**Background**

A firm that teaches and hires out FPV flying needs a bare frame for a 5-inch quadcopter. Trainees fit the motors and electronics, crash it, strip it and build it again. The maker is a general engineering works that casts, machines, moulds, presses, prints, routes, welds and finishes, with the usual suppliers of stock, fasteners and rubber goods.

**Goals**

- Carry four 2306 motors of 18 N thrust each and 127 mm propellers, with at least 8 mm between discs and 5 mm from disc to body.
- Carry a 250 g battery and a 150 g action camera at 10 g (25 N and 15 N).
- Survive 300 N upward at one motor seat in a crash.
- Let the flight camera shift at least 5 mm fore and aft and tilt through 45°, without extra parts.
- Let a broken arm be changed without lifting out the boards.
- Need one hex key for all the frame's screws.
- Not short a bare wire laid on an arm or deck.

**Constraints**

- At most 180 g, without motors, electronics or battery.
- At most 240 mm wide, 220 mm long and 60 mm high, propellers off.
- Motors: M3 holes on 16 and 19 mm circles; 25 mm base, 29 mm bell.
- Boards: 30.5 mm square (M3), 25.5 and 20 mm squares (M2), in two bays; main stack 15 mm high.
- Flight camera: 19 to 20 mm wide, two M2 screws a side, 6.3 mm apart.
- Action camera: two 3 mm fingers, 3.2 mm apart, M5 bolt.
- Satellite module 18 × 18 mm, up to 7 mm thick; video antenna stem 4 to 4.5 mm; two 3 mm aerial tubes.
- Outdoor use on wet grass and grit.
- 1,000 frames a year.

## Design

## Where the propellers put the motors

The discs decide the plan. With 8 mm between 127 mm discs, the motors must stand at least 135 mm apart fore and aft. The body needs about 20 mm either side of the centre line for a 30.5 mm board and its posts. With 5 mm of air, each motor must then stand at least 88.5 mm out. That gives a diagonal of √(177² + 135²) = 223 mm. On 225 mm the tail mount would have 5.2 mm of air at rest, but at full thrust the arm bends and tips the disc about 1 mm toward the body. So I take 228 mm, which makes each arm 1.5 mm longer.

The arms point 36° from the cross axis. The motors land 180.4 mm apart across and 139.4 mm apart along. The gap between discs is 12.4 mm. The inner edge of a disc is 26.7 mm from the centre line. The body comes nearest at a corner of the tail mount, 20.7 mm out and 7 mm aft of the motor axis, which leaves 6.3 mm of air at rest and 5.3 mm at full thrust.

## Layout choices

| Choice | Alternative | Why it loses |
|---|---|---|
| Wide X, 36° | Square X on the same 228 mm | Motors 80.6 mm out put the disc edge at 17.1 mm, inside the 17.2 mm half-width of the nose |
| Four separate arms | Arms and base in one plate | One broken arm scraps the base, and the boards must come out |
| Nose bay 28 mm high, centre and rear 20 mm | 28 mm throughout | Height grows from 52.2 to 60.2 mm, over the limit |

The arms lie between a lower and an upper plate. The upper plate stops short of the nose, so the camera brackets stand on the lower plate and gain the thickness of arm and plate: 20 + 5.5 + 2.5 = 28 mm. The main stack has 20 mm, of which its screws use 17.5 mm.

## Which laminate

Plates and arms are flat, so they are routed from sheet. Three sheets are worth weighing.

| Sheet | For | Against |
|---|---|---|
| Carbon laminate | Stiffest; about four times as strong as phenolic | Conducts, so a bare wire on a cut edge can short |
| Glass-epoxy | Insulates, strong | About 0.45 g/cm³ denser; on some 60 cm³ that adds 27 g and breaks the 180 g limit |
| Phenolic laminate | Insulates, lightest | Weakest and softest |

I take phenolic for the insulation and the mass. It costs the crash target, as the next section shows.

## What an arm carries

Thrust bends the arm most at its clamp bolt, 84.1 mm from the motor axis. The arm is 16.6 mm wide there, or 13.5 mm net of the hole, and 5.5 mm thick. Stress is 18 × 84.1 / (13.5 × 5.5² / 6) = 22 MPa. With phenolic taken at 145 MPa in bending, steady thrust is safe there. The sunk nut's section, 4.2 mm wide beside its seat, sees at most 18 × 92.6 / (4.2 × 5.5² / 6) = 79 MPa. Fatigue at the holes is still to be worked out.

The section at the clamp bolt breaks at 145 × 68 / 84.1 = 117 N at the motor, not 300 N. An arm for 300 N would need 5.5 × √(300/117) = 8.8 mm of thickness. That adds about 27 g for four and takes the frame to at least 187 g. So the arms alone must be cut from glass-epoxy, some 2.4 times as strong, and thicker: at 5.5 mm they break at 117 × 2.4 = 281 N, and the screw heads under the middle posts leave only 0.4 mm for more width. Their thickness, which key and brackets follow, is to be worked out for 300 N at the clamp bolt and at the sunk nut, where the nut's seat leaves 10 − 5.8 = 4.2 mm of width; bolts, nuts and plates need the same sum. They weigh at least 32 cm³ × 0.45 = 14 g more, and whatever then passes 180 g must come off the plates and guards.

The arm is also soft. With 8 GPa and a mean width of 10.5 mm, it rises about 3 mm at full thrust. I estimate its first bending mode at about 60 Hz, low enough to trouble the flight controller.

## Holding four arms

Each arm has two screws from below, 8.5 mm apart. The outer one is a clamp bolt into a press nut on the upper plate. The inner one threads through a press nut sunk in the arm and rises on as the board screw. Both screws pull their nuts further in, never out.

A countersunk head set straight into a 2.5 mm plate would leave it about 0.6 mm thick. The clamp bolt therefore seats in a conical washer, 9.4 mm across, which spreads the load outside the plate.

A star-shaped key fills the space between the arm roots. Each root has 0.03 mm of play a side. If a clamp slips, the prongs stop the arm within 1°.

## Nose: moving the flight camera

Two brackets leave 22 mm between their rails. A soft insert plugs into a window in each and narrows the bay to 20 mm. Its two arc slots are each centred on the end of the other, so either M2 screw can be the pivot. The pivots lie 3 and 1 mm ahead of the window's centre. Turned over, they lie 1 and 3 mm behind it. That gives four places over 6 mm, with no spare parts.

## What meets the ground

A soft guard cups each motor seat, hooks over the arm tip and carries a skid. The skids hold the lower plate 3.2 mm off the floor, and the lowest metal, the heads of the bumper's screws, only 0.25 mm off. A nylon bumper wraps the nose. The action camera mount and the tail mount are soft too, so they give in a crash.

## Materials and processes for 1,000 frames

| Piece | No. | Material | Process, and what it asks |
|---|---|---|---|
| Arm, key | 4, 1 | Glass-epoxy for the arms, phenolic laminate for the key, both over 5.5 mm | Routed; rounded inside corners |
| Lower, upper, top plate | 1 each | Phenolic laminate, 2.5 mm | Routed; inside corners 1.2 mm or more |
| Camera bracket | 2 | Aluminium 7075-T6 | Milled from both sides, tapped, anodised |
| Cone washer | 4 | Aluminium 6061-T6 | Turned, anodised |
| Inserts, guards, both mounts | 2, 4, 2 | TPU | Injection moulded; side cores where needed; tail mount's three antenna bores drilled |
| Bumper | 1 | PA6 | Injection moulded; 1° draft |
| Battery pad | 1 | Rubber, 2 mm | Die cut, adhesive backed |

Standoffs, press nuts and screws are bought. There are four M3 standoffs of 20 mm and two of 28 mm, eight press nuts (four with 8 mm collars, turned to order), four M3 × 14 bolts, four M3 × 28 stack screws and eighteen M3 × 8 screws. The 14 and 28 mm lengths are to be matched to the thicker arms. All the screws take a 2 mm key.

## Wires and aerials

The motor wires run along the arms into the open sides of the centre bay. Slots in the upper and top plates take cable ties. The tail mount holds the video antenna, the two aerials at right angles to each other, and the satellite module, whose lead drops through a 4 mm hole.

## Building it and changing an arm

1. Press the narrow nuts into the arms and the wide ones into the upper plate, and screw on the short standoffs.
2. Put the lower plate and key over a 5 mm jig pin. Slide in each arm and fix it with its stack screw.
3. Lower the upper plate over the stack screws and drive the clamp bolts.
4. Fit the long standoffs, brackets, bumper and inserts, then the tail mount.
5. Add the top plate and camera mount, drive eight screws, then fit the pad and guards.

To change an arm, free its motor, its clamp bolt, and its stack screw with the nut above. The arm then slides outward while the boards stay on the other three screws. A board on the central 20 mm square has an M2 screw through each arm root, which comes out too.

## Check against the brief

The model below still has the phenolic arms, 5.5 mm thick, and the key, brackets and screws sized for them. No frame flies until the new arms are in it and the nuts have passed their creep test.

| Target | Verdict |
|---|---|
| 18 N thrust | To be tested: the arm bears steady thrust at 22 MPa by the clamp bolt and at most 79 MPa by the sunk nut, but its holes may tire, the clamp may creep and the arm may vibrate |
| Disc gaps 8 and 5 mm | Between discs met: 12.4 mm at rest, at least 10.4 mm with both tipped. Disc to body not shown: 6.3 mm at rest, but 6.3 − 1 = 5.3 mm at full thrust rests on an estimated bend, to be worked out for the new arms, which must grow longer if it falls short |
| Battery, 25 N | Met: 25 × 60 / 4 over 20 mm of net plate width gives 18 MPa, against 145 |
| Action camera, 15 N | To be tested; the mount is soft |
| 300 N at a motor seat | **Missed**: at most about 117 N; needs the thicker glass-epoxy arms |
| Camera shift and tilt | Met: 6 mm for 5 and 55° of slot for 45°; each camera's own clearance to be tried |
| Arm change, one key | Met: three screws keep the boards; all frame screws take 2 mm |
| No short on arm or plate | Met on the laminate itself; open at posts, brackets, nuts and screws, which can still conduct and need insulating covers where a wire can reach |
| 180 g | To be weighed: 160 g specified, up to 175 g estimated; at least 174 to 189 g with glass-epoxy arms |
| 240 × 220 × 60 mm | Met: 216 × 198 × 52 mm |
| Motor, board, camera and aerial fits | Met by size: motor slots from 16 to 19 mm, all three board squares in both bays, 20 mm camera bay, 3.3 mm finger gaps, 19 × 20 × 7 mm module pocket; grip of the soft sockets to be tested, and of the motor screws, whose heads bear on 2.7 mm of soft guard |
| Wet grass and grit | To be tested, cut laminate edges first |
| 1,000 a year | Met by these processes: 20 frames a week are 160 routed pieces, 15 minutes each in 40 hours |

The arm is the main weakness. The frame may be used for building, wiring and setting up with the propellers off. It is not released for flight until a stronger, stiffer arm passes.

The press nuts are the second weakness. At 0.8 N m a screw pulls about 0.8 / (0.2 × 0.003) = 1,300 N. Under a 5.6 mm collar that is 1,300 / 10.8 = 120 MPa, so the nuts may creep into the laminate and loosen the clamp. The four in the upper plate therefore have 8 mm collars, which bring it down to 1,300 / 36.4 = 36 MPa. Whether that is low enough, a creep test in damp laminate has to show; the four in the arms, on glass-epoxy that bears some 400 MPa, keep theirs if they pass it too. Post ends press the phenolic at 1,300 / 13.2 = 98 MPa and button heads at up to 1,300 / 17.5 = 74 MPa, so they join the test and get a lower torque if they sink in.

design.py (build123d, millimetres) builds the pieces and their assembly, and ends with product, the parts list, where each made piece names the folder of its shop programs. Its other words: bodies: what moves as one, the first standing still; joins: how the copies of a body hold; joints: a tree, each at 0 in the pose drawn; after: joints that move first; holds_by: the pair that keeps a setting, or hand, or load; order: each copy with the way it comes from, and how far; show: about six seconds of the product at work; comes_out: pulls right out; part_of: the larger machine; carries: the load of its use; yearly: how many are made in a year; spec: the ratings, loads, sizes and flows of such a product; turn: leaves its place by turning; drives: what moves each axis.

FILE: design.py
"""The nose points to -Y."""
import math

from build123d import *


FAR = 80  # reach of cuts and trims that run right through

# Levels
PLATE_T = 2.5
ARM_T = 5.5
SHORT_POST = 20
LONG_POST = SHORT_POST + PLATE_T + ARM_T
PAD_T = 2
EDGE_BREAK = 0.25
Z_LOWER = 3.2  # the guards' skids hold the lower plate this far off the floor
Z_ARM = Z_LOWER + PLATE_T
Z_UPPER = Z_ARM + ARM_T
Z_BAY = Z_UPPER + PLATE_T
Z_TOP = Z_BAY + SHORT_POST
Z_DECK = Z_TOP + PLATE_T

# Screws and press nuts
M3, M3_PITCH, M3_CORE, M3_HOLE, M2_HOLE = 3, 0.5, 2.5, 3.2, 2.2
M3_CLOSE = 3.1  # the holes that locate an arm
DRILL_POINT = 140
BUTTON_D, BUTTON_H, SUNK_D, SOCKET_AF = 5.7, 1.65, 6.72, 2  # ISO 7380 and ISO 10642 heads
BUTTON_SEAT, BUTTON_FLAT_D, BUTTON_RIM, BUTTON_DOME, SOCKET_DEPTH, TIP_CHAMFER = 6.2, 2.4, 0.25, 3.4, 1.1, 0.3
SCREW_L, BOLT_L = 8, 14
STACK_L = 28  # 17.5 stand in the bay: two boards on their grommets, 15 high, and the nut that comes with them
NUT_D, NUT_H, NUT_SHANK_H = 5.6, 1.5, 1.5
NUT_SHANK_D = 4.28  # the shank is knurled to 4.7 and broaches its own grooves; it is drawn plain
NUT_HOLE, NUT_SEAT_D = 4.2, 5.8
ARM_NUT_SINK = NUT_H + 0.1  # the nut ends just under the arm's face
PLATE_NUT_SINK = 0.2
WIDE_NUT_D, WIDE_NUT_SEAT_D = 8, 8.2  # the clamp bolts' nuts spread their pull over the upper plate

# Board patterns: 30.5 square for M3, 25.5 and 20 for M2, in the centre and rear bays
STACK = 30.5
MID_STACK, SMALL_STACK = 25.5, 20
REAR_STACK_Y = 51.3
# In the centre the 20 square goes right through both plates and the arms, for screws from below. The 25.5 square stands on its corner,
# so that its board clears the stack screws and its nuts lie in the open gaps between the arms
DIAMOND_Y = 1.5

# Where the arms lie: each centre line runs through a stack screw
DIAGONAL = 228
ARM_ANGLE = 36
ARM_COS, ARM_SIN = math.cos(math.radians(ARM_ANGLE)), math.sin(math.radians(ARM_ANGLE))
STACK_TO_MOTOR = math.sqrt((DIAGONAL / 2) ** 2 - (STACK / 2 * (ARM_COS - ARM_SIN)) ** 2) - STACK / 2 * (ARM_COS + ARM_SIN)
STACK_TO_BOLT = 8.5
MOTOR = (STACK / 2 + STACK_TO_MOTOR * ARM_COS, STACK / 2 + STACK_TO_MOTOR * ARM_SIN)
BOLT = (STACK / 2 + STACK_TO_BOLT * ARM_COS, STACK / 2 + STACK_TO_BOLT * ARM_SIN)
QUARTERS = [(1, -1), (-1, -1), (1, 1), (-1, 1)]

# Standoffs
FRONT_POST, MID_POST, TAIL_POST = (12, -30.5), (15, 29.3), (16, 77)
POST_AF, POST_FACE_D, POST_CHAMFER = 5.5, 5.2, 30
POST_THREAD = 8  # depth from each end

# Outlines are lists of corners (x, y, radius); a half outline is mirrored about its centre line.
# Arm: the origin is the motor axis, +X points to the tip
ARM_PAD = [(21.8, 0, 5.6), (7.2, 10.8, 5), (0, 9.2, 10), (-7.8, 12.5, 4), (-18, 4.7, 18)]
ARM_SHANK = [(-66.5, 5.7, 80), (-85, 8.6, 6)]
ROOT_HALF, ROOT_CORNER, ROOT_TIP = 5, -101.5, -105.5
ARM_ROOT = [(-91, ROOT_HALF, 6), (ROOT_CORNER, ROOT_HALF, 1.5), (ROOT_TIP, 0, 1.5)]
MOTOR_PATTERNS = (16, 19)  # 2306 motor, M3, between opposite holes
SHAFT_RELIEF, RELIEF_DEPTH = 8.8, 4.5
TIP_HOLE, TIP_HOLE_AT = 5, 11.8
ROOT_HOLE, ROOT_HOLE_AT = 4.6, -STACK_TO_MOTOR - (STACK - SMALL_STACK) / 2 * (ARM_COS + ARM_SIN)  # passes an M2 board screw in any of the four places

# Key between the arm roots
KEY_PLAY, KEY_END_PLAY, KEY_REACH, KEY_PRONG = 0.03, 0.1, 6, 3  # each root is a snug fit between its two prongs
KEY_VALLEYS, KEY_VALLEY_R, KEY_R, KEY_TIP_R = (13, 12.5), 2.5, 1.4, 0.8
KEY_HOLE = 5  # the building jig's pin goes through the lower plate and the key

# Lower plate; its waist and rear lobes lie under the arms
LOWER_OUTLINE = [(0, -83.2, 20), (17.2, -81, 4.5), (17.2, -59.5, 4), (15.9, -56, 4), (15.7, -41.5, 28), (24, -28.5, 10), (31, -22.5, 6), (21, -11.5, 10),
                 (14.6, -7, 3), (31.5, 22, 6), (20, 29, 6), (9, 17, 12), (0, 16.5, 20)]
LOWER_KITES = [[(0, -72, 2.5), (5.8, -66.3, 2), (0, -48, 1.3)], [(0, -29, 2.5), (7.5, -20.5, 1.5), (0, -16, 6)]]
LOWER_SLOT = [(10, -60.5, 1.3), (10, -33.8, 2.5), (4.3, -37, 2.5), (4.3, -49, 5)]

# Upper plate
UPPER_OUTLINE = [(0, -19, 14), (10, -22, 10), (19.5, -31, 7), (31, -22, 7), (22, -5.5, 18), (22, 6, 18), (29.8, 20.5, 5), (21.5, 30.5, 18), (17.6, 42, 25), (17.4, 63.5, 3), (19.8, 67.5, 3),
                 (19.8, 81, 3.5), (12, 82, 6), (5, 85.5, 1.5), (0, 78, 1.5)]
UPPER_KITES = [[(0, 22, 3), (8.5, 31.5, 1.5), (0, 37, 4)], [(0, 50.8, 1.3), (8.6, 69.3, 2), (0, 74.3, 4)]]
UPPER_SLOT = [(3, 42.5, 1.3), (12.7, 50, 2.5), (12.7, 60.5, 1.3)]
UPPER_TIE_SLOT, UPPER_TIES = (4.4, 2.4), [((20.3, -10.6), 110), ((7.3, 79), 160)]  # place and angle

# Top plate and battery pad
TOP_OUTLINE = [(0, -60, 9), (8, -63.5, 5), (9, -72, 3), (17.2, -72, 4.5), (17.2, -50, 6), (15.6, -45.5, 10), (15.8, -32, 25), (20.6, -16.5, 8), (18.3, -5, 25), (19.2, 5, 30),
               (22.6, 15.8, 6), (19.6, 24.5, 8), (19.4, 30.5, 5), (15.6, 37, 8), (15.6, 65, 4), (19.5, 70, 4), (19.5, 82.4, 4.5), (10.3, 82.6, 4), (0, 69, 3.5)]
TOP_NOSE_WINDOW = [(0, -36.8, 1.5), (9, -53.7, 1.5)]
TOP_TIE_SLOT, TOP_TIES = (5, 2.4), [((8.8, 74), 60)]
# Windows that the top plate and the battery pad share
DECK_KITE = [(0, 16.8, 1.5), (6.5, 25.5, 2), (0, 48, 2.5)]
DECK_WINDOWS = [[(3.5, -26.6, 1.3), (13.2, -21.6, 2), (3.5, -5.5, 1.5)],
                [(3.5, -1, 6), (12, -12.3, 1.3), (12.2, 4, 30), (15.9, 16.2, 3), (11.5, 24, 2.5), (3.5, 12.5, 8)],
                [(10, 31.3, 1.4), (10, 68.3, 2), (3.5, 60.3, 3), (3.5, 48, 8)]]
PAD_OUTLINE = [(0, -33.8, 2), (10.5, -26.5, 4), (16.3, -26.3, 3), (19.8, -16.5, 8), (17.7, -5, 25), (18.6, 5, 30), (22, 15.8, 6), (18.7, 25.9, 2), (11.3, 25.9, 3.2), (11.3, 32, 3),
               (15.1, 35, 4), (15.1, 69, 5), (3.5, 69, 3), (0, 64, 1)]

# Camera bracket and insert: X runs aft, Y up, about the middle of the window
CAMERA_Y = -64.5
# 22 between the rails, and 20 for a micro camera between the inserts; a 19 camera's screws draw both inserts in against it.
# For a camera over 20 the inserts change sides, plug in from outside and take its screws with shims
CAMERA_BAY, CAMERA_WIDTH = 22, 20
WEB_T, RAIL_T, RAIL_H, RAIL_SLOPE = 3.5, 5, 5.2, 30
RAIL_RUN = (RAIL_T - WEB_T) / 2 / math.tan(math.radians(RAIL_SLOPE))
BRACKET_X = (CAMERA_BAY + RAIL_T) / 2
WEB_X = BRACKET_X - WEB_T / 2
BRACKET_HALF, BRACKET_KNEE, BRACKET_HEEL = 15, 2, 5.2
BRACKET_OUTLINE = [(-BRACKET_HALF, -LONG_POST / 2, 0.5), (BRACKET_HEEL, -LONG_POST / 2, 0.5), (BRACKET_HALF, BRACKET_KNEE, 8)]
BRACKET_TOP_SCREW = -2.6
BRACKET_FOOT_SCREW, BRACKET_HEEL_SCREW = -11.5, 1.5  # the first also holds the bumper; the second bears on the bare plate
BRACKET_THREAD, BRACKET_DRILL = 5.2, 6  # the blind hole over the bumper
DEEP_THREAD, DEEP_DRILL = 6.3, 8.5  # heel and top are drilled through into the window; the top screw also seats with the camera mount left off
WINDOW = [(-12.8, -6.4, 2.7), (4.8, -6.4, 7)]
FLANGE = [(-13.6, -2.3, 2), (-9.8, -6.7, 3), (6.8, -6.7, 4)]
FLANGE_T = WEB_X - CAMERA_WIDTH / 2
PLUG_T, PLUG_LEAD, PLUG_GRIP = 3.1, 0.4, 0.15  # the soft plug is oversize all round; a fitted camera traps the flange
CAMERA_STEP, PIVOT_RISE, TILT_SWEEP = 2, 3, 55
PIVOTS = [(-1.5 * CAMERA_STEP, PIVOT_RISE), (-0.5 * CAMERA_STEP, -PIVOT_RISE)]
DIMPLE_D, DIMPLE_DEPTH, DIMPLE_AT = 1.5, 0.8, (7.3, 3.2)
INSERT_PULL = 5

# Motor guard: the origin is the motor axis, on the arm's underside
GUARD_OUTLINE = [(26.7, 0, 8.4), (7.8, 12.7, 6.6), (0, 11.2, 8.3), (-8.2, 14.8, 5.5), (-16.3, 8.8, 3), (-18, 0, 20)]
GUARD_MOUTH = [(-11, 9, 0), (-13.7, 15, 0), (-FAR, 15, 0)]  # the walls end just past the pad's widest lobes
GUARD_FLOOR, GUARD_LIP, GUARD_BEVEL, GUARD_DRAFT = 2.7, 2, 1.3, 1  # the walls have draft for the mould
# The lip keeps 0.5 off the 25 base of a 2306 motor, and 2 under its 29 bell
LIP_EDGE = [(17.2, 0, 2.5), (11.8, 5, 8), (10.4, 9.3, 0.8), (8.8, 10.7, 1), (8.8, FAR, 0), (FAR, FAR, 0)]
SKID_H = Z_ARM - GUARD_FLOOR
SKID_TOP = [(2.5, 0, 20), (1.5, 9.3, 2), (-8.2, 12.9, 4.5), (-15, 7.9, 2.5), (-16.4, 0, 19)]
SKID_SOLE = [(-1, 0, 20), (-2, 8, 1.5), (-8.6, 9.8, 3), (-14.4, 6.6, 2), (-15.4, 0, 17)]

# Nose bumper: the origin is on the lower plate's underside
BUMPER_WALL, BUMPER_FLOOR, BUMPER_END, BUMPER_PLAY, BUMPER_DRAFT = 1.6, 2.5, -74.5, 0.2, 1
BUMPER_SEAT, BUMPER_TAB = 1.3, 8.6  # the floor under each screw head and the tab round it

# Action camera mount: three-lug GoPro fitting with an M5 bolt
MOUNT_T, MOUNT_SQUEEZE = 2, 0.4  # the screw heads sink into the soft base, which keeps them loaded like a spring washer
HINGE_Y, HINGE_H, LUG_R = -50.3, 8.7, 7.3
FINGER_T, FINGER_GAP, FINGER_PLAY = 3, 3.2, 0.3  # the camera's two fingers; the bolt draws up the play
LUG_T, LUG_GAP = FINGER_GAP - FINGER_PLAY, FINGER_T + FINGER_PLAY
LUG_SPAN, HINGE_HOLE = 20.6, 5.3
LUG_LEAN, LUG_BLEND, MID_LUG_BLEND, FINGER_R = 12, 6.5, 1.5, 7.8
HINGE_SEAT_D, HINGE_SEAT_X, HINGE_SEAT_FLARE = 9.6, 7.8, 12
HINGE_NUT_AF, HINGE_NUT_X, HINGE_NUT_MOUTH, HINGE_NUT_LEAD = 7.7, 7, 8.3, 0.6  # the left lug grips an ISO 4032 M5 nut, 8 across flats
MOUNT_OUTLINE = [(0, -59.6, 9), (8.4, -63.2, 5), (9.3, -71.4, 3), (16.7, -71.4, 4.2), (16.7, -50, 6), (15.2, -45.5, 10), (15.4, -26.7, 2), (10.6, -26.8, 4), (0, -34.1, 2)]

# Tail mount: the origin is between the tail standoffs, on the upper plate
TAIL_DRAFT = 0.5  # of the sleeves' bores and the pocket
SLEEVE_AF, TAIL_H = 8.2, SHORT_POST + 0.2  # the plates squeeze the sleeves
SLEEVE_BORE, SLEEVE_LEAD = 6.2, 0.3  # round, and narrowing upward: it stretches over a standoff's 6.35 corners however they stand
TAIL_FLOOR_T = 1.5
TAIL_FLOOR = [(0, 7, 30), (13.7, SLEEVE_AF / 2, 0), (16, 0, 0), (18.3, SLEEVE_AF / 2, 0), (7, 13, 5), (8, 20, 0)]
PROW = [(0, -7, 3), (17, 15.5, 0), (17, 30, 0)]  # follows the fork of the top plate
BRIDGE = [PROW[0], (6.3, 1, 0), (14, 1, 0), (18, 3.5, 0), (12.3, 12, 0), (10, 16, 0)]
SOCKET_AT, SOCKET_LEAN = (0, 4, 13.5), 42
SOCKET_L, SOCKET_NECK, SOCKET_RIM = 18.4, 8, 10
SOCKET_BORE, SOCKET_MOUTH = 3.6, 4.6  # the slit neck springs open for a video antenna's stem of 4 to 4.5
SOCKET_SLIT, SLIT_FLOOR = 1.4, 1.2  # the slit is moulded to this far from the axis, and the drill breaks into it
SOCKET_FOOT, SOCKET_SHOULDER = (-1, 10.5), (12.8, 5.2)  # place along the socket, and radius over the corners
EYE_AT, EYE_SLOPE, EYE_L, EYE_W, EYE_BEAD, EYE_HOLE = (0, 0.6, 22), 20, 12.5, 3.8, 2.6, 2.2
NECK_BEAD, NECK_BEAD_AT = 2, (1.6, -3.3)
AERIAL_L, AERIAL_D, AERIAL_SPLAY = 16.7, 6.8, 45
AERIAL_BORE, AERIAL_MOUTH = 2.8, 3.5  # grips a 3 mm aerial tube
BORE_RUNOUT = 2  # the three bores run out under the bridge
BOX_AT, BOX_SLOPE, BOX_L = (0, 15, 20.3), 29, 24.2
BOX_FRONT, BOX_REAR, BOX_CORNER, BOX_EDGE = 26, 21.6, 0.8, 0.6
KEEL = [(12.8, 10.5, 11.3), (11, 27.5, 0), (7.5, 16.2, 0)]  # the facet under each side of the box
CABLE_WAY, CABLE_ROOF, CABLE_WAY_R = 19.5, 10.3, 2  # depth of the opening over the floor; its roof runs this far under the box's lid, so that the mould draws
CABLE_HOLE, CABLE_HOLE_Y = 4, 16.5  # the module's lead comes down here
GPS_W, GPS_L, GPS_H, GPS_WALL = 19, 20, 7, 1.3  # pocket for an 18 x 18 satellite module up to 7 thick; it opens to the left, across the slope
GPS_GRIP, GPS_RIB_H, GPS_LEAD = 17.3, 3.5, 2.5  # between two ribs that squeeze the module's edges

# Conical washer for an ISO 10642 M3 head
WASHER_D, WASHER_FACE_D, WASHER_T, WASHER_SINK = 9.4, 8.6, 2.6, 0.6
WASHER_MOUTH_D = SUNK_D + 2 * WASHER_SINK

UP = (Align.CENTER, Align.CENTER, Align.MIN)
DOWN = (Align.CENTER, Align.CENTER, Align.MAX)
FLIP = Rot(180, 0, 0)


def rounded(corners, plane=Plane.XY):
    """A face inside corners (x, y, radius)."""
    with BuildSketch(plane) as shape:
        with BuildLine():
            FilletPolyline(*[c[:2] for c in corners], radius=[c[2] for c in corners], close=True)
        make_face()
    face = shape.sketch.face()
    return face if face.normal_at().dot(plane.z_dir) > 0 else -face


def across(half):
    """Completes a half outline about the Y axis."""
    return half + [(-x, y, r) for x, y, r in reversed(half) if x]


def along(half):
    """Completes a half outline about the X axis."""
    return half + [(x, -y, r) for x, y, r in reversed(half) if y]


def half_turn(half):
    """Completes an outline that is the same after half a turn."""
    return half + [(-x, -y, r) for x, y, r in half]


def both_sides(corners):
    return [corners, [(-x, y, r) for x, y, r in corners]]


def pairs(*points):
    return [(side * x, y) for x, y in points for side in (1, -1)]


def square(pitch, y=0):
    return [(sx * pitch / 2, y + sy * pitch / 2) for sx, sy in QUARTERS]


def on_arm(u, v):
    """A point of the right rear arm, in the frame."""
    return MOTOR[0] + u * ARM_COS - v * ARM_SIN, MOTOR[1] + u * ARM_SIN + v * ARM_COS


BOLTS = [(sx * BOLT[0], sy * BOLT[1]) for sx, sy in QUARTERS]
BRACKET_TOPS = pairs((BRACKET_X, CAMERA_Y + BRACKET_TOP_SCREW))
BRACKET_FEET = pairs((BRACKET_X, CAMERA_Y + BRACKET_FOOT_SCREW))
BRACKET_HEELS = pairs((BRACKET_X, CAMERA_Y + BRACKET_HEEL_SCREW))
MOUNT_SCREWS = BRACKET_TOPS + pairs(FRONT_POST)
SHORT_POSTS = pairs(MID_POST, TAIL_POST)
CENTRE_M2 = square(SMALL_STACK) + [((x - y) / math.sqrt(2), DIAMOND_Y + (x + y) / math.sqrt(2)) for x, y in square(MID_STACK)]
REAR_M2 = square(MID_STACK, REAR_STACK_Y) + square(SMALL_STACK, REAR_STACK_Y)
DECK_OPENINGS = [across(DECK_KITE), *[w for window in DECK_WINDOWS for w in both_sides(window)]]


def motor_slots(width):
    """Four radial slots that take both motor patterns."""
    with BuildSketch() as slots:
        with PolarLocations(sum(MOTOR_PATTERNS) / 4, 4, 45):
            SlotCenterToCenter((MOTOR_PATTERNS[1] - MOTOR_PATTERNS[0]) / 2, width)
    return slots.sketch


def tie_slots(size, places):
    """Slots for cable ties, on both sides."""
    with BuildSketch() as slots:
        for place, angle in places:
            with Locations(place):
                SlotOverall(*size, rotation=angle)
        mirror(about=Plane.YZ)
    return slots.sketch


def tapped_hole(thread, drill):
    """An M3 blind hole from z = 0 downward: thread, core and drill point."""
    point = M3_CORE / 2 / math.tan(math.radians(DRILL_POINT / 2))
    with BuildPart() as hole:
        with BuildSketch(Plane.XZ):
            Polygon((0, 0), (0, -drill - point), (M3_CORE / 2, -drill), (M3_CORE / 2, -thread), (M3 / 2, -thread), (M3 / 2, 0), align=None)
        revolve(axis=Axis.Z)
    return hole.part


def make_arm():
    with BuildPart() as arm:
        extrude(rounded(along(ARM_PAD + ARM_SHANK + ARM_ROOT)), ARM_T)
        chamfer(arm.faces().sort_by(Axis.Z)[-1].edges(), EDGE_BREAK)
        extrude(motor_slots(M3_HOLE), ARM_T, mode=Mode.SUBTRACT)
        with Locations((0, 0, ARM_T)):
            Hole(SHAFT_RELIEF / 2, RELIEF_DEPTH)
        with Locations((TIP_HOLE_AT, 0)):
            Hole(TIP_HOLE / 2)
        with Locations((STACK_TO_BOLT - STACK_TO_MOTOR, 0)):
            Hole(M3_CLOSE / 2)
        with Locations((ROOT_HOLE_AT, 0)):
            Hole(ROOT_HOLE / 2)
        with Locations((-STACK_TO_MOTOR, 0, ARM_T)):
            CounterBoreHole(NUT_HOLE / 2, NUT_SEAT_D / 2, ARM_NUT_SINK)
    return arm.part


def make_key():
    """A star whose four notches take the pointed arm roots."""
    side, corner = ROOT_HALF + KEY_PLAY, ROOT_CORNER - KEY_END_PLAY
    notch = [(corner + KEY_REACH, -side - KEY_PRONG, KEY_TIP_R), (corner + KEY_REACH, -side, KEY_TIP_R), (corner, -side, KEY_R), (ROOT_TIP - KEY_END_PLAY, 0, KEY_R)]
    quarter = [(KEY_VALLEYS[0], 0, KEY_VALLEY_R), *[(*on_arm(u, v), r) for u, v, r in along(notch)], (0, KEY_VALLEYS[1], KEY_VALLEY_R)]
    with BuildPart() as key:
        extrude(rounded(along(across(quarter))), ARM_T)
        Hole(KEY_HOLE / 2)
    return key.part


def make_lower_plate():
    with BuildPart() as plate:
        extrude(rounded(across(LOWER_OUTLINE)), PLATE_T)
        chamfer(plate.faces().sort_by(Axis.Z)[-1].edges(), EDGE_BREAK)
        for window in [*map(across, LOWER_KITES), *both_sides(LOWER_SLOT)]:
            extrude(rounded(window), PLATE_T, mode=Mode.SUBTRACT)
        with Locations(*BOLTS, *square(STACK)):
            Hole(M3_CLOSE / 2)
        with Locations(*pairs(FRONT_POST), *BRACKET_FEET, *BRACKET_HEELS):
            Hole(M3_HOLE / 2)
        with Locations(*square(SMALL_STACK)):
            Hole(M2_HOLE / 2)
        Hole(KEY_HOLE / 2)
    return plate.part


def make_upper_plate():
    with BuildPart() as plate:
        extrude(rounded(across(UPPER_OUTLINE)), PLATE_T)
        chamfer(plate.faces().sort_by(Axis.Z)[-1].edges(), EDGE_BREAK)
        for window in [*map(across, UPPER_KITES), *both_sides(UPPER_SLOT)]:
            extrude(rounded(window), PLATE_T, mode=Mode.SUBTRACT)
        extrude(tie_slots(UPPER_TIE_SLOT, UPPER_TIES), PLATE_T, both=True, mode=Mode.SUBTRACT)
        with Locations(*square(STACK), *square(STACK, REAR_STACK_Y), *SHORT_POSTS):
            Hole(M3_HOLE / 2)
        with Locations(*[(x, y, PLATE_T) for x, y in BOLTS]):
            CounterBoreHole(NUT_HOLE / 2, WIDE_NUT_SEAT_D / 2, PLATE_NUT_SINK)
        with Locations(*CENTRE_M2, *REAR_M2):
            Hole(M2_HOLE / 2)
    return plate.part


def make_top_plate():
    with BuildPart() as plate:
        extrude(rounded(across(TOP_OUTLINE)), PLATE_T)
        chamfer(plate.faces().sort_by(Axis.Z)[-1].edges(), EDGE_BREAK)
        for window in [across(TOP_NOSE_WINDOW), *DECK_OPENINGS]:
            extrude(rounded(window), PLATE_T, mode=Mode.SUBTRACT)
        extrude(tie_slots(TOP_TIE_SLOT, TOP_TIES), PLATE_T, both=True, mode=Mode.SUBTRACT)
        with Locations(*MOUNT_SCREWS, *SHORT_POSTS):
            Hole(M3_HOLE / 2)
    return plate.part


def make_battery_pad():
    with BuildPart() as pad:
        extrude(rounded(across(PAD_OUTLINE)), PAD_T)
        for window in DECK_OPENINGS:
            extrude(rounded(window), PAD_T, mode=Mode.SUBTRACT)
    return pad.part


def standoff(length):
    flat, corner = POST_FACE_D / 2, POST_AF * 0.6
    drop = (corner - flat) * math.tan(math.radians(POST_CHAMFER))
    with BuildPart() as post:
        with BuildSketch(Plane.XZ):
            Polygon((0, 0), (flat, 0), (corner, drop), (corner, length - drop), (flat, length), (0, length), align=None)
        revolve(axis=Axis.Z)
        with BuildSketch():
            RegularPolygon(POST_AF / 2, 6, major_radius=False)
        extrude(amount=length, mode=Mode.INTERSECT)
        with Locations(Pos(0, 0, length), FLIP):
            Hole(M3 / 2, POST_THREAD)
    return post.part


def make_long_standoff():
    return standoff(LONG_POST)


def make_short_standoff():
    return standoff(SHORT_POST)


def make_cone_washer():
    """The broad face is at z = 0; the head sinks into the narrow one."""
    seat = WASHER_T - (WASHER_MOUTH_D - M3_HOLE) / 2
    with BuildPart() as washer:
        with BuildSketch(Plane.XZ):
            Polygon((M3_HOLE / 2, 0), (WASHER_D / 2, 0), (WASHER_FACE_D / 2, WASHER_T), (WASHER_MOUTH_D / 2, WASHER_T), (M3_HOLE / 2, seat), align=None)
        revolve(axis=Axis.Z)
    return washer.part


def make_camera_bracket():
    """One shape serves both sides: a thin web between two rails that carry the threads."""
    rail = LONG_POST / 2 - RAIL_H
    outline = half_turn(BRACKET_OUTLINE)
    with BuildPart() as bracket:
        extrude(rounded(outline), RAIL_T / 2, both=True)
        for face in (1, -1):
            with BuildSketch(Plane.YZ):
                Polygon((-rail, face * RAIL_T / 2), (RAIL_RUN - rail, face * WEB_T / 2), (rail - RAIL_RUN, face * WEB_T / 2), (rail, face * RAIL_T / 2), align=None)
            extrude(amount=2 * BRACKET_HALF, both=True, mode=Mode.SUBTRACT)
        for start, end in ((outline[5], outline[0]), (outline[4], outline[5])):  # the rails' noses are bevelled down to the web
            way = Vector(*end[:2]) - Vector(*start[:2])
            with BuildSketch(Plane(origin=start[:2], x_dir=Vector(-way.Y, way.X), z_dir=way)):
                Polygon((0, WEB_T / 2), (RAIL_RUN, RAIL_T / 2), (0, RAIL_T / 2), align=None)
                mirror(about=Plane.XZ)
            extrude(amount=LONG_POST, both=True, mode=Mode.SUBTRACT)
        extrude(rounded(half_turn(WINDOW)), RAIL_T, both=True, mode=Mode.SUBTRACT)
        with Locations(Pos(BRACKET_FOOT_SCREW, -LONG_POST / 2) * Rot(90, 0, 0)):
            add(tapped_hole(BRACKET_THREAD, BRACKET_DRILL), mode=Mode.SUBTRACT)
        with Locations(Pos(BRACKET_TOP_SCREW, LONG_POST / 2) * Rot(-90, 0, 0), Pos(BRACKET_HEEL_SCREW, -LONG_POST / 2) * Rot(90, 0, 0)):
            add(tapped_hole(DEEP_THREAD, DEEP_DRILL), mode=Mode.SUBTRACT)
    return bracket.part


def make_right_insert():
    """The flange lies under z = 0. Each slot is an arc about the end of the other, so either M2 screw can be the pivot."""
    with BuildPart() as insert:
        with BuildSketch():
            offset(rounded(half_turn(WINDOW)), PLUG_GRIP)
        extrude(amount=PLUG_T)
        chamfer(insert.faces().sort_by(Axis.Z)[-1].edges(), PLUG_LEAD)
        extrude(rounded(half_turn(FLANGE)), -FLANGE_T)
        for pivot, screw in (PIVOTS, PIVOTS[::-1]):
            reach = Vector(screw) - Vector(pivot)
            with BuildSketch():
                with BuildLine() as path:
                    CenterArc(pivot, reach.length, math.degrees(math.atan2(reach.Y, reach.X)), -TILT_SWEEP)
                SlotArc(path.wire(), M2_HOLE)
            extrude(amount=PLUG_T, both=True, mode=Mode.SUBTRACT)
        with Locations((*DIMPLE_AT, PLUG_T)):
            Hole(DIMPLE_D / 2, DIMPLE_DEPTH)
    return insert.part


def make_left_insert():
    with BuildPart() as insert:
        add(mirror(make_right_insert(), Plane.XY, mode=Mode.PRIVATE))
    return insert.part


def make_motor_guard():
    """A cup under the motor pad, with a lip over the tip and a skid under its inner half."""
    with BuildPart() as guard:
        extrude(rounded(along(GUARD_OUTLINE), Plane.XY.offset(-GUARD_FLOOR)), GUARD_FLOOR + ARM_T + GUARD_LIP)
        draft(guard.faces().sort_by(Axis.Z)[1:-1], Plane.XY.offset(GUARD_BEVEL - GUARD_FLOOR), GUARD_DRAFT)
        chamfer(guard.faces().sort_by(Axis.Z)[0].edges(), GUARD_BEVEL)
        with BuildSketch(Plane.XY.offset(ARM_T)):
            Rectangle(FAR, FAR)
            add(rounded(along(LIP_EDGE)), mode=Mode.SUBTRACT)
        extrude(amount=GUARD_LIP, mode=Mode.SUBTRACT)
        loft([rounded(along(SKID_SOLE), Plane.XY.offset(-Z_ARM)), rounded(along(SKID_TOP), Plane.XY.offset(-GUARD_FLOOR))])
        extrude(rounded(along(ARM_PAD + ARM_SHANK + ARM_ROOT)), ARM_T, mode=Mode.SUBTRACT)
        extrude(rounded(along(GUARD_MOUTH)), ARM_T, mode=Mode.SUBTRACT)
        Hole(SHAFT_RELIEF / 2)
        extrude(motor_slots(M3_HOLE), -Z_ARM, mode=Mode.SUBTRACT)
        with BuildSketch(Plane.XY.offset(-GUARD_FLOOR)):  # room for the heads of the motor screws
            with PolarLocations(MOTOR_PATTERNS[1] / 4, 4, 45):
                SlotCenterToCenter(MOTOR_PATTERNS[1] / 2, BUTTON_SEAT)
            Circle(SHAFT_RELIEF / 2 + 1)
        extrude(amount=-SKID_H, mode=Mode.SUBTRACT)
    return guard.part


def bumper_pocket(wall=0):
    """The plan of the lower plate's nose, with its play."""
    with BuildSketch() as plan:
        offset(rounded(across(LOWER_OUTLINE[:2] + [(LOWER_OUTLINE[1][0], CAMERA_Y, 1)])), BUMPER_PLAY + wall)
    return plan.sketch


def make_bumper():
    with BuildPart() as bumper:
        with BuildSketch(Plane.XY.offset(PLATE_T)):
            add(bumper_pocket(BUMPER_WALL))
            with Locations((0, BUMPER_END)):
                Rectangle(FAR, FAR, align=(Align.CENTER, Align.MIN), mode=Mode.SUBTRACT)
            with Locations(*BRACKET_FEET):
                Circle(BUMPER_TAB / 2)
        extrude(amount=-PLATE_T - BUMPER_FLOOR)
        draft(bumper.faces().sort_by(Axis.Z)[1:-1], Plane.XY.offset(PLATE_T), -BUMPER_DRAFT)
        extrude(bumper_pocket(), PLATE_T, mode=Mode.SUBTRACT)
        with Locations(*[Pos(x, y, -BUMPER_FLOOR) * FLIP for x, y in BRACKET_FEET]):
            CounterBoreHole(M3_HOLE / 2, BUTTON_SEAT / 2, BUMPER_FLOOR - BUMPER_SEAT)
    return bumper.part


def over_lug(blend, x):
    """What lies over a lug, from the side: a round top whose leaning flanks blend into the base."""
    lean = math.radians(LUG_LEAN)
    apex = HINGE_H + LUG_R / math.sin(lean)
    foot = (apex - MOUNT_T) * math.tan(lean)
    half = [(0, apex, LUG_R), (foot, MOUNT_T, blend), (FAR, MOUNT_T, 0), (FAR, FAR, 0)]
    return rounded(across(half), Plane.YZ.shift_origin((0, HINGE_Y, 0)).offset(x))


def hinge_bores():
    """The bolt's way through the lugs: from the middle out to its flared seat on the right, and to the nut's pocket on the left."""
    half, right = LUG_SPAN / 2, Plane.YZ.shift_origin((0, HINGE_Y, HINGE_H))
    left = right.rotated((0, 0, 180)).shift_origin(right.origin)
    with BuildPart() as seat:
        with Locations(right):
            Cylinder(HINGE_HOLE / 2, half, align=UP)
        with BuildSketch(right.offset(HINGE_SEAT_X)):
            Circle(HINGE_SEAT_D / 2)
        extrude(amount=half, taper=-HINGE_SEAT_FLARE)
    with BuildPart() as pocket:
        with Locations(left):
            Cylinder(HINGE_HOLE / 2, half, align=UP)
        for x, flats in ((HINGE_NUT_X, HINGE_NUT_AF), (half - HINGE_NUT_LEAD, HINGE_NUT_AF), (half, HINGE_NUT_MOUTH), (HINGE_SEAT_X + half, HINGE_NUT_MOUTH)):
            with BuildSketch(left.offset(x)):
                RegularPolygon(flats / 2, 6, major_radius=False)
        loft(ruled=True)
    return seat.part, pocket.part


def make_camera_mount():
    half, top = LUG_SPAN / 2, HINGE_H + LUG_R + 1
    with BuildPart() as mount:
        extrude(rounded(across(MOUNT_OUTLINE)), top)
        for flank in both_sides([(half, top, 0), (half, MOUNT_T, LUG_BLEND), (FAR, MOUNT_T, 0), (FAR, top, 0)]):
            extrude(rounded(flank, Plane.XZ), FAR, mode=Mode.SUBTRACT)
        extrude(over_lug(LUG_BLEND, -LUG_SPAN), 2 * LUG_SPAN, mode=Mode.SUBTRACT)
        extrude(over_lug(MID_LUG_BLEND, -LUG_T / 2), LUG_T, mode=Mode.SUBTRACT)
        with Locations(*[(x, HINGE_Y, MOUNT_T) for x, _ in pairs(((LUG_T + LUG_GAP) / 2, 0))]):
            Box(LUG_GAP, FAR, top, align=UP, mode=Mode.SUBTRACT)
        hinge = Plane.YZ.shift_origin((0, HINGE_Y, HINGE_H))
        with BuildSketch(hinge.offset(LUG_T / 2), hinge.offset(-LUG_T / 2 - LUG_GAP)):  # room for the camera's two fingers
            Circle(FINGER_R)
        extrude(amount=LUG_GAP, mode=Mode.SUBTRACT)
        add(hinge_bores(), mode=Mode.SUBTRACT)
        with Locations(*MOUNT_SCREWS):
            Hole(M3_HOLE / 2)
    return mount.part


SLEEVES = pairs((TAIL_POST[0], 0))
SOCKET = Plane(Pos(SOCKET_AT) * Rot(-SOCKET_LEAN, 0, 0))
AERIALS = [Plane(SOCKET.location * Rot(0, side * AERIAL_SPLAY, 0)) for side in (1, -1)]
LID = Plane(Pos(BOX_AT) * Rot(-BOX_SLOPE, 0, 0))
SLIT_BED = Plane(SOCKET.origin, z_dir=-SOCKET.y_dir).offset(SLIT_FLOOR)
ANTENNA_HOLES = [(SOCKET, SOCKET_L, SOCKET_BORE, SOCKET_MOUTH), *[(aerial, AERIAL_L, AERIAL_BORE, AERIAL_MOUTH) for aerial in AERIALS]]
TAIL_TAPER = math.tan(math.radians(TAIL_DRAFT))


def sleeve_bore():
    with BuildPart() as bore:
        with BuildSketch(Plane.XZ):
            Polygon((0, 0), (SLEEVE_BORE / 2 + SLEEVE_LEAD, 0), (SLEEVE_BORE / 2, 2 * SLEEVE_LEAD), (SLEEVE_BORE / 2 - TAIL_H * TAIL_TAPER, TAIL_H), (0, TAIL_H), align=None)
        revolve(axis=Axis.Z)
    return bore.part


def cable_hole():
    with BuildPart() as hole:
        with Locations((0, CABLE_HOLE_Y)):
            Cylinder(CABLE_HOLE / 2, BOX_AT[2], align=UP)
        split(bisect_by=LID.offset(-GPS_WALL - GPS_H), keep=Keep.BOTTOM)
    return hole.part


def gps_pocket():
    """It has its nominal sizes at its closed end, and widens toward its mouth."""
    depth = (GPS_W + BOX_FRONT) / 2
    end = Plane(LID.location * Pos(GPS_W / 2, BOX_L - GPS_WALL - GPS_L / 2, -GPS_WALL - GPS_H / 2))
    lead = (GPS_W + BOX_REAR) / 2 - GPS_LEAD
    rib = [(0, GPS_GRIP / 2), (-lead, GPS_GRIP / 2 + lead * TAIL_TAPER), (-lead - GPS_LEAD, GPS_L / 2 + depth * TAIL_TAPER), (-lead - GPS_LEAD, GPS_L), (0, GPS_L)]
    with BuildPart() as pocket:
        with BuildSketch(Plane(end.location * Rot(0, -90, 0))):
            RectangleRounded(GPS_H, GPS_L, BOX_EDGE)
        extrude(amount=depth, taper=-TAIL_DRAFT)
        for side in (1, -1):
            extrude(rounded([(x, side * y, 0) for x, y in rib], end), GPS_RIB_H / 2, both=True, mode=Mode.SUBTRACT)
    return pocket.part


def tail_moulding():
    """Two sleeves carry a slit socket for the video antenna, two aerial sockets and the box for a satellite module."""
    roof = LID.offset(-CABLE_ROOF)
    roof_z = lambda y: roof.origin.Z + (roof.origin.Y - y) * math.tan(math.radians(BOX_SLOPE))
    eye = Plane(Pos(EYE_AT) * Rot(EYE_SLOPE, 0, 0))
    rim = (SOCKET_RIM - SOCKET_NECK) / 2
    with BuildPart() as box:
        extrude(rounded(across([(BOX_FRONT / 2, 0, BOX_CORNER), (BOX_REAR / 2, BOX_L, BOX_CORNER)]), LID), -FAR)
        fillet(box.faces().sort_by(Axis(LID.origin, LID.z_dir))[-1].edges(), BOX_EDGE)
        split(bisect_by=Plane.XY)
        for side in (1, -1):
            a, b, c = [Vector(side * x, y, z) for x, y, z in KEEL]
            split(bisect_by=Plane(a, z_dir=(b - a).cross(c - a) * side))
        toe = KEEL[0][1]
        way = [(0, -1, 0), (toe, -1, 0), (toe, TAIL_FLOOR_T, 0), (CABLE_WAY, TAIL_FLOOR_T, CABLE_WAY_R), (CABLE_WAY, roof_z(CABLE_WAY), CABLE_WAY_R), (0, roof_z(0), 0)]
        extrude(rounded(way, Plane.YZ), BOX_FRONT, both=True, mode=Mode.SUBTRACT)
    with BuildPart() as mount:
        for place, radius in (SOCKET_FOOT, SOCKET_SHOULDER):
            with BuildSketch(SOCKET.offset(place)):
                RegularPolygon(radius, 6, rotation=30)
        loft()
        extrude(rounded(across(PROW)), 2 * TAIL_H, mode=Mode.INTERSECT)
        with BuildPart():
            extrude(rounded(across(BRIDGE)), TAIL_H)
            split(bisect_by=LID.offset(-BOX_EDGE), keep=Keep.BOTTOM)
        with BuildSketch(Plane(SOCKET.location * Rot(90, 0, 0))):
            Rectangle(SOCKET_NECK / 2, SOCKET_L, align=Align.MIN)
            with Locations((SOCKET_NECK / 2, SOCKET_L - rim)):
                Circle(rim)
        revolve(axis=Axis(SOCKET.origin, SOCKET.z_dir))
        with BuildSketch(*AERIALS):
            Circle(AERIAL_D / 2)
        extrude(amount=AERIAL_L)
        split(bisect_by=roof)
        add(box.part)
        extrude(rounded(across(TAIL_FLOOR)), TAIL_FLOOR_T)
        with BuildSketch():
            with Locations(*SLEEVES):
                RegularPolygon(SLEEVE_AF / 2, 6, major_radius=False)
        extrude(amount=TAIL_H)
        with BuildLine(eye) as hairpin:  # a bead keeps the slit from tearing
            leg = Line((-EYE_W / 2, EYE_L), (-EYE_W / 2, 0))
            ThreePointArc((-EYE_W / 2, 0), (0, -EYE_W / 2), (EYE_W / 2, 0))
            Line((EYE_W / 2, 0), (EYE_W / 2, EYE_L))
        with BuildSketch(Plane(leg @ 0, z_dir=leg % 0)):
            Circle(EYE_BEAD / 2)
        sweep(path=hairpin.wire())
        with BuildSketch(SOCKET.offset(SOCKET_L - rim)):
            with Locations(*pairs(NECK_BEAD_AT)):
                Circle(NECK_BEAD / 2)
        extrude(amount=-SOCKET_L / 2)
        with BuildPart(mode=Mode.SUBTRACT):
            with BuildSketch(Pos(0, EYE_AT[1])):
                Circle(EYE_HOLE / 2)
                Rectangle(SOCKET_SLIT, SOCKET_L, align=(Align.CENTER, Align.MIN))
            extrude(amount=2 * TAIL_H)
            split(bisect_by=SLIT_BED)
        with Locations(*SLEEVES):
            add(sleeve_bore(), mode=Mode.SUBTRACT)
        add([gps_pocket(), cable_hole()], mode=Mode.SUBTRACT)
    return mount.part


def make_tail_mount():
    with BuildPart() as mount:
        add(tail_moulding())
        for place, length, bore, mouth in ANTENNA_HOLES:
            with Locations(place.offset(length)):
                CounterSinkHole(bore / 2, mouth / 2, length + BORE_RUNOUT, 90)
    return mount.part


def press_nut(collar_d):
    """The collar stands on z = 0; the knurled shank points down."""
    with BuildPart() as nut:
        Cylinder(collar_d / 2, NUT_H, align=UP)
        chamfer(nut.edges().sort_by(Axis.Z)[-1], EDGE_BREAK)
        Cylinder(NUT_SHANK_D / 2, NUT_SHANK_H, align=DOWN)
        chamfer(nut.faces().sort_by(Axis.Z)[0].edges(), TIP_CHAMFER)
        Hole(M3 / 2)
    return nut.part


def make_press_nut():
    return press_nut(NUT_D)


def make_wide_nut():
    return press_nut(WIDE_NUT_D)


def button_screw(length):
    with BuildPart() as screw:
        with BuildSketch(Plane.XZ):
            with BuildLine():
                side = Polyline((BUTTON_FLAT_D / 2, BUTTON_H), (0, BUTTON_H), (0, -length), (M3 / 2 - TIP_CHAMFER, -length), (M3 / 2, TIP_CHAMFER - length), (M3 / 2, 0),
                                (BUTTON_D / 2, 0), (BUTTON_D / 2, BUTTON_RIM))
                RadiusArc(side @ 1, side @ 0, -BUTTON_DOME)
            make_face()
        revolve(axis=Axis.Z)
        with BuildSketch(Plane.XY.offset(BUTTON_H)):
            RegularPolygon(SOCKET_AF / 2, 6, major_radius=False)
        extrude(amount=-SOCKET_DEPTH, mode=Mode.SUBTRACT)
    return screw.part


def make_screw():
    return button_screw(SCREW_L)


def make_stack_screw():
    return button_screw(STACK_L)


def make_clamp_bolt():
    with BuildPart() as bolt:
        with BuildSketch(Plane.XZ):
            Polygon((0, 0), (0, -BOLT_L), (M3 / 2 - TIP_CHAMFER, -BOLT_L), (M3 / 2, TIP_CHAMFER - BOLT_L), (M3 / 2, (M3 - SUNK_D) / 2), (SUNK_D / 2, 0), align=None)
        revolve(axis=Axis.Z)
        with BuildSketch():
            RegularPolygon(SOCKET_AF / 2, 6, major_radius=False)
        extrude(amount=-SOCKET_DEPTH, mode=Mode.SUBTRACT)
    return bolt.part


ARM_PLACES = [Pos(sx * MOTOR[0], sy * MOTOR[1], Z_ARM) * Rot(0, 0, sy * (ARM_ANGLE if sx > 0 else 180 - ARM_ANGLE)) for sx, sy in QUARTERS]
CAMERA_Z = Z_ARM + LONG_POST / 2


def upright(x):
    return Pos(x, CAMERA_Y, CAMERA_Z) * Plane.YZ.location

if __name__ == "__main__":
    arm, guard, bracket, washer = make_arm(), make_motor_guard(), make_camera_bracket(), make_cone_washer()
    long_post, short_post = make_long_standoff(), make_short_standoff()
    nut, wide_nut, screw, stack_screw, bolt = make_press_nut(), make_wide_nut(), make_screw(), make_stack_screw(), make_clamp_bolt()
    assembly = Compound(children=[
        Pos(0, 0, Z_LOWER) * make_lower_plate(),  # Lower plate-1
        Pos(0, 0, Z_ARM) * make_key(),  # Key-1
        *[place * arm for place in ARM_PLACES],  # Arm
        *[place * guard for place in ARM_PLACES],  # Motor guard
        Pos(0, 0, Z_UPPER) * make_upper_plate(),  # Upper plate-1
        *[Pos(x, y, Z_UPPER - ARM_NUT_SINK) * nut for x, y in square(STACK)],  # Press nut
        *[Pos(x, y, Z_BAY - PLATE_NUT_SINK) * wide_nut for x, y in BOLTS],  # Wide nut
        *[Pos(x, y, Z_LOWER) * FLIP * washer for x, y in BOLTS],  # Cone washer
        *[Pos(x, y, Z_LOWER - WASHER_T + WASHER_SINK) * FLIP * bolt for x, y in BOLTS],  # Clamp bolt
        *[Pos(x, y, Z_LOWER) * FLIP * stack_screw for x, y in square(STACK)],  # Stack screw
        *[Pos(x, y, Z_ARM) * long_post for x, y in pairs(FRONT_POST)],  # Long standoff
        *[Pos(x, y, Z_BAY) * short_post for x, y in SHORT_POSTS],  # Short standoff
        *[upright(side * BRACKET_X) * bracket for side in (1, -1)],  # Camera bracket
        upright(WEB_X) * make_right_insert(),  # Right insert-1
        upright(-WEB_X) * make_left_insert(),  # Left insert-1
        Pos(0, 0, Z_LOWER) * make_bumper(),  # Bumper-1
        Pos(0, TAIL_POST[1], Z_BAY) * make_tail_mount(),  # Tail mount-1
        Pos(0, 0, Z_TOP) * make_top_plate(),  # Top plate-1
        Pos(0, 0, Z_DECK) * make_battery_pad(),  # Battery pad-1
        Pos(0, 0, Z_DECK) * make_camera_mount(),  # Camera mount-1
        *[Pos(x, y, Z_UPPER) * FLIP * screw for x, y in SHORT_POSTS],  # Bottom screw
        *[Pos(x, y, Z_LOWER) * FLIP * screw for x, y in pairs(FRONT_POST)],  # Bottom screw
        *[Pos(x, y, Z_LOWER - BUMPER_SEAT) * FLIP * screw for x, y in BRACKET_FEET],  # Bottom screw
        *[Pos(x, y, Z_LOWER) * FLIP * screw for x, y in BRACKET_HEELS],  # Bottom screw
        *[Pos(x, y, Z_DECK + MOUNT_T - MOUNT_SQUEEZE) * screw for x, y in MOUNT_SCREWS],  # Top screw
        *[Pos(x, y, Z_DECK) * screw for x, y in SHORT_POSTS],  # Top screw
    ])


def copies(name, first, last):
    return [f"{name}-{n}" for n in range(first, last + 1)]


def put(names, way, travel):
    return {"put": names, "from": way, "travel": travel}


def bought_standoff(length):
    return {"bought": f"hexagon standoff M3 x {length:g}, female-female, {POST_AF} across flats, aluminium, black anodised", "material": "aluminium 6061-T6", "finish": ANODISED,
            "threads": [{"male": False, "d": M3, "pitch": M3_PITCH, "from": [0, 0, end], "to": [0, 0, abs(end - POST_THREAD)]} for end in (0, length)]}


ABOVE, BELOW = [0, 0, 1], [0, 0, -1]
OUTWARD = [[sx * ARM_COS, sy * ARM_SIN, 0] for sx, sy in QUARTERS]
CARBON = {"material": "phenolic laminate", "finish": "#2e2b26 plastic"}
GREY = "#3c3c3e plastic"
ANODISED = "#333336 anodised"

product = {
    "name": "5-inch FPV quadcopter frame",
    "yearly": 1000,
    "pieces": {
        "Lower plate": {"folder": "lower_plate", **CARBON},
        "Upper plate": {"folder": "upper_plate", **CARBON},
        "Top plate": {"folder": "top_plate", **CARBON},
        "Arm": {"folder": "arm", **CARBON},
        "Key": {"folder": "key", **CARBON},
        "Camera bracket": {"folder": "camera_bracket", "material": "aluminium 7075-T6", "finish": ANODISED},
        "Long standoff": bought_standoff(LONG_POST),
        "Short standoff": bought_standoff(SHORT_POST),
        "Cone washer": {"folder": "cone_washer", "material": "aluminium 6061-T6", "finish": ANODISED},
        "Right insert": {"folder": "right_insert", "material": "TPU", "finish": "#a81414 plastic"},
        "Left insert": {"folder": "left_insert", "material": "TPU", "finish": "#a81414 plastic"},
        "Motor guard": {"folder": "motor_guard", "material": "TPU", "finish": GREY},
        "Camera mount": {"folder": "camera_mount", "material": "TPU", "finish": GREY},
        "Tail mount": {"folder": "tail_mount", "material": "TPU", "finish": GREY},
        "Bumper": {"folder": "bumper", "material": "PA6", "finish": GREY},
        "Battery pad": {"folder": "battery_pad", "material": "rubber", "finish": "#454547 rubber"},
        "Press nut": {"bought": "broaching press nut M3 for laminate, collar 5.6 x 1.5, knurl 4.7 for a 4.2 hole", "material": "stainless steel 304", "finish": "stainless steel",
                      "threads": [{"male": False, "d": M3, "pitch": M3_PITCH, "from": [0, 0, NUT_H], "to": [0, 0, -NUT_SHANK_H]}]},
        "Wide nut": {"bought": "broaching press nut M3 for laminate, turned to order, collar 8 x 1.5, knurl 4.7 for a 4.2 hole", "material": "stainless steel 304", "finish": "stainless steel",
                     "threads": [{"male": False, "d": M3, "pitch": M3_PITCH, "from": [0, 0, NUT_H], "to": [0, 0, -NUT_SHANK_H]}]},
        # All screws are class 10.9 and go in with medium threadlocker: 0.8 N m on laminate and aluminium, 0.15 N m on the bumper and the camera mount; they are listed plain
        "Clamp bolt": {"bought": f"ISO10642 M3x{BOLT_L}", "finish": "zinc steel"},
        "Stack screw": {"bought": f"ISO7380 M3x{STACK_L}", "finish": "zinc steel"},
        "Bottom screw": {"bought": f"ISO7380 M3x{SCREW_L}", "finish": "zinc steel"},
        "Top screw": {"bought": f"ISO7380 M3x{SCREW_L}", "finish": "zinc steel"},
    },
    "bodies": {"frame": ["Lower plate-1"], "right insert": ["Right insert-1"], "left insert": ["Left insert-1"]},
    "joins": [
        *[[f"Press nut-{n}", f"Arm-{n}", "press"] for n in range(1, 5)],
        *[[nut, "Upper plate-1", "press"] for nut in copies("Wide nut", 1, 4)],
        *[[f"Motor guard-{n}", f"Arm-{n}", "snap"] for n in range(1, 5)],  # the walls spring over the pad's lobes; in flight the motor's screws hold the guard too
        ["Battery pad-1", "Top plate-1", "glue"],  # the pad is self-adhesive
    ],
    # The kit has no motors, cameras, boards or cables. Of its settings only the flight camera's place moves pieces of the kit;
    # the two tilts turn the builder's cameras on their own screws. Each insert comes right out and is turned over in the hand
    "joints": [
        {"name": f"{hand} insert", "type": "turn-slide", "on": "frame", "moves": f"{hand} insert", "at": [side * WEB_X, CAMERA_Y, CAMERA_Z], "axis": [-side, 0, 0],
         "range": {"slide": [0, INSERT_PULL], "turn": [0, 180] if side < 0 else [-180, 0]}, "after": {f"{hand} insert.slide": INSERT_PULL}, "comes_out": True,
         "holds_by": [f"{hand.title()} insert-1", f"Camera bracket-{n}"]}
        for n, hand, side in ((1, "right", 1), (2, "left", -1))
    ],
    "drives": [],  # sold without motors
    "part_of": "5-inch FPV quadcopter",
    "order": [
        *[{"group": f"arm {n}", "steps": [{"put": [f"Arm-{n}"]}, put([f"Press nut-{n}"], ABOVE, 8)]} for n in range(1, 5)],
        {"group": "upper deck", "steps": [
            {"put": ["Upper plate-1"]},
            put(copies("Wide nut", 1, 4), ABOVE, 8),
            put(copies("Short standoff", 1, 4), ABOVE, 10),
            put(copies("Bottom screw", 1, 4), BELOW, 12)]},
        *[{"group": f"bolt {n}", "steps": [{"put": [f"Clamp bolt-{n}"]}, put([f"Cone washer-{n}"], ABOVE, 16)]} for n in range(1, 5)],  # head down, so that the washer rides on it
        # The lower plate and the key go over the jig's pin. Each arm slides into its notch and is screwed fast before the next;
        # the four stack screws then guide the upper deck down
        {"put": ["Lower plate-1"]},
        put(["Key-1"], ABOVE, 10),
        *[step for n, way in enumerate(OUTWARD, 1) for step in (put([f"@arm {n}"], way, 35), put([f"Stack screw-{n}"], BELOW, 32))],
        put(["@upper deck"], ABOVE, 25),
        *[put([f"@bolt {n}"], BELOW, 18) for n in range(1, 5)],
        put(copies("Long standoff", 1, 2), ABOVE, 30),
        put(copies("Bottom screw", 5, 6), BELOW, 12),
        put(copies("Camera bracket", 1, 2), ABOVE, 30),
        put(copies("Bottom screw", 9, 10), BELOW, 12),
        put(["Bumper-1"], BELOW, 10),
        put(copies("Bottom screw", 7, 8), BELOW, 12),
        put(["Right insert-1"], [-1, 0, 0], INSERT_PULL),
        put(["Left insert-1"], [1, 0, 0], INSERT_PULL),
        put(["Tail mount-1"], ABOVE, 25),
        put(["Top plate-1"], ABOVE, 20),
        put(["Camera mount-1"], ABOVE, 10),
        put(copies("Top screw", 1, 8), ABOVE, 14),
        put(["Battery pad-1"], ABOVE, 20),
        *[put([f"Motor guard-{n}"], way, 40) for n, way in enumerate(OUTWARD, 1)],
    ],
    "show": [
        {"move": {"right insert.slide": INSERT_PULL, "left insert.slide": INSERT_PULL}, "seconds": 1.5},
        {"move": {"right insert.turn": -180, "left insert.turn": 180}, "seconds": 3},
        {"move": {"right insert.slide": 0, "left insert.slide": 0}, "seconds": 1.5},
    ],
    "carries": [{"on": ["Battery pad-1"], "newtons": 25}, {"on": ["Camera mount-1"], "newtons": 15}],  # a 250 g pack and a 150 g camera, at 10 g
    "spec": {
        "grams": 160,
        "mates": [["Upper plate-1", f"holes {pitch}"] for pitch in (STACK, MID_STACK, SMALL_STACK)],
        "loads": [{"on": f"Arm-{n}", "newtons": 18, "way": ABOVE, "at": [sx * MOTOR[0], sy * MOTOR[1], Z_UPPER]} for n, (sx, sy) in enumerate(QUARTERS, 1)],  # full thrust of a 2306 motor
    },
}
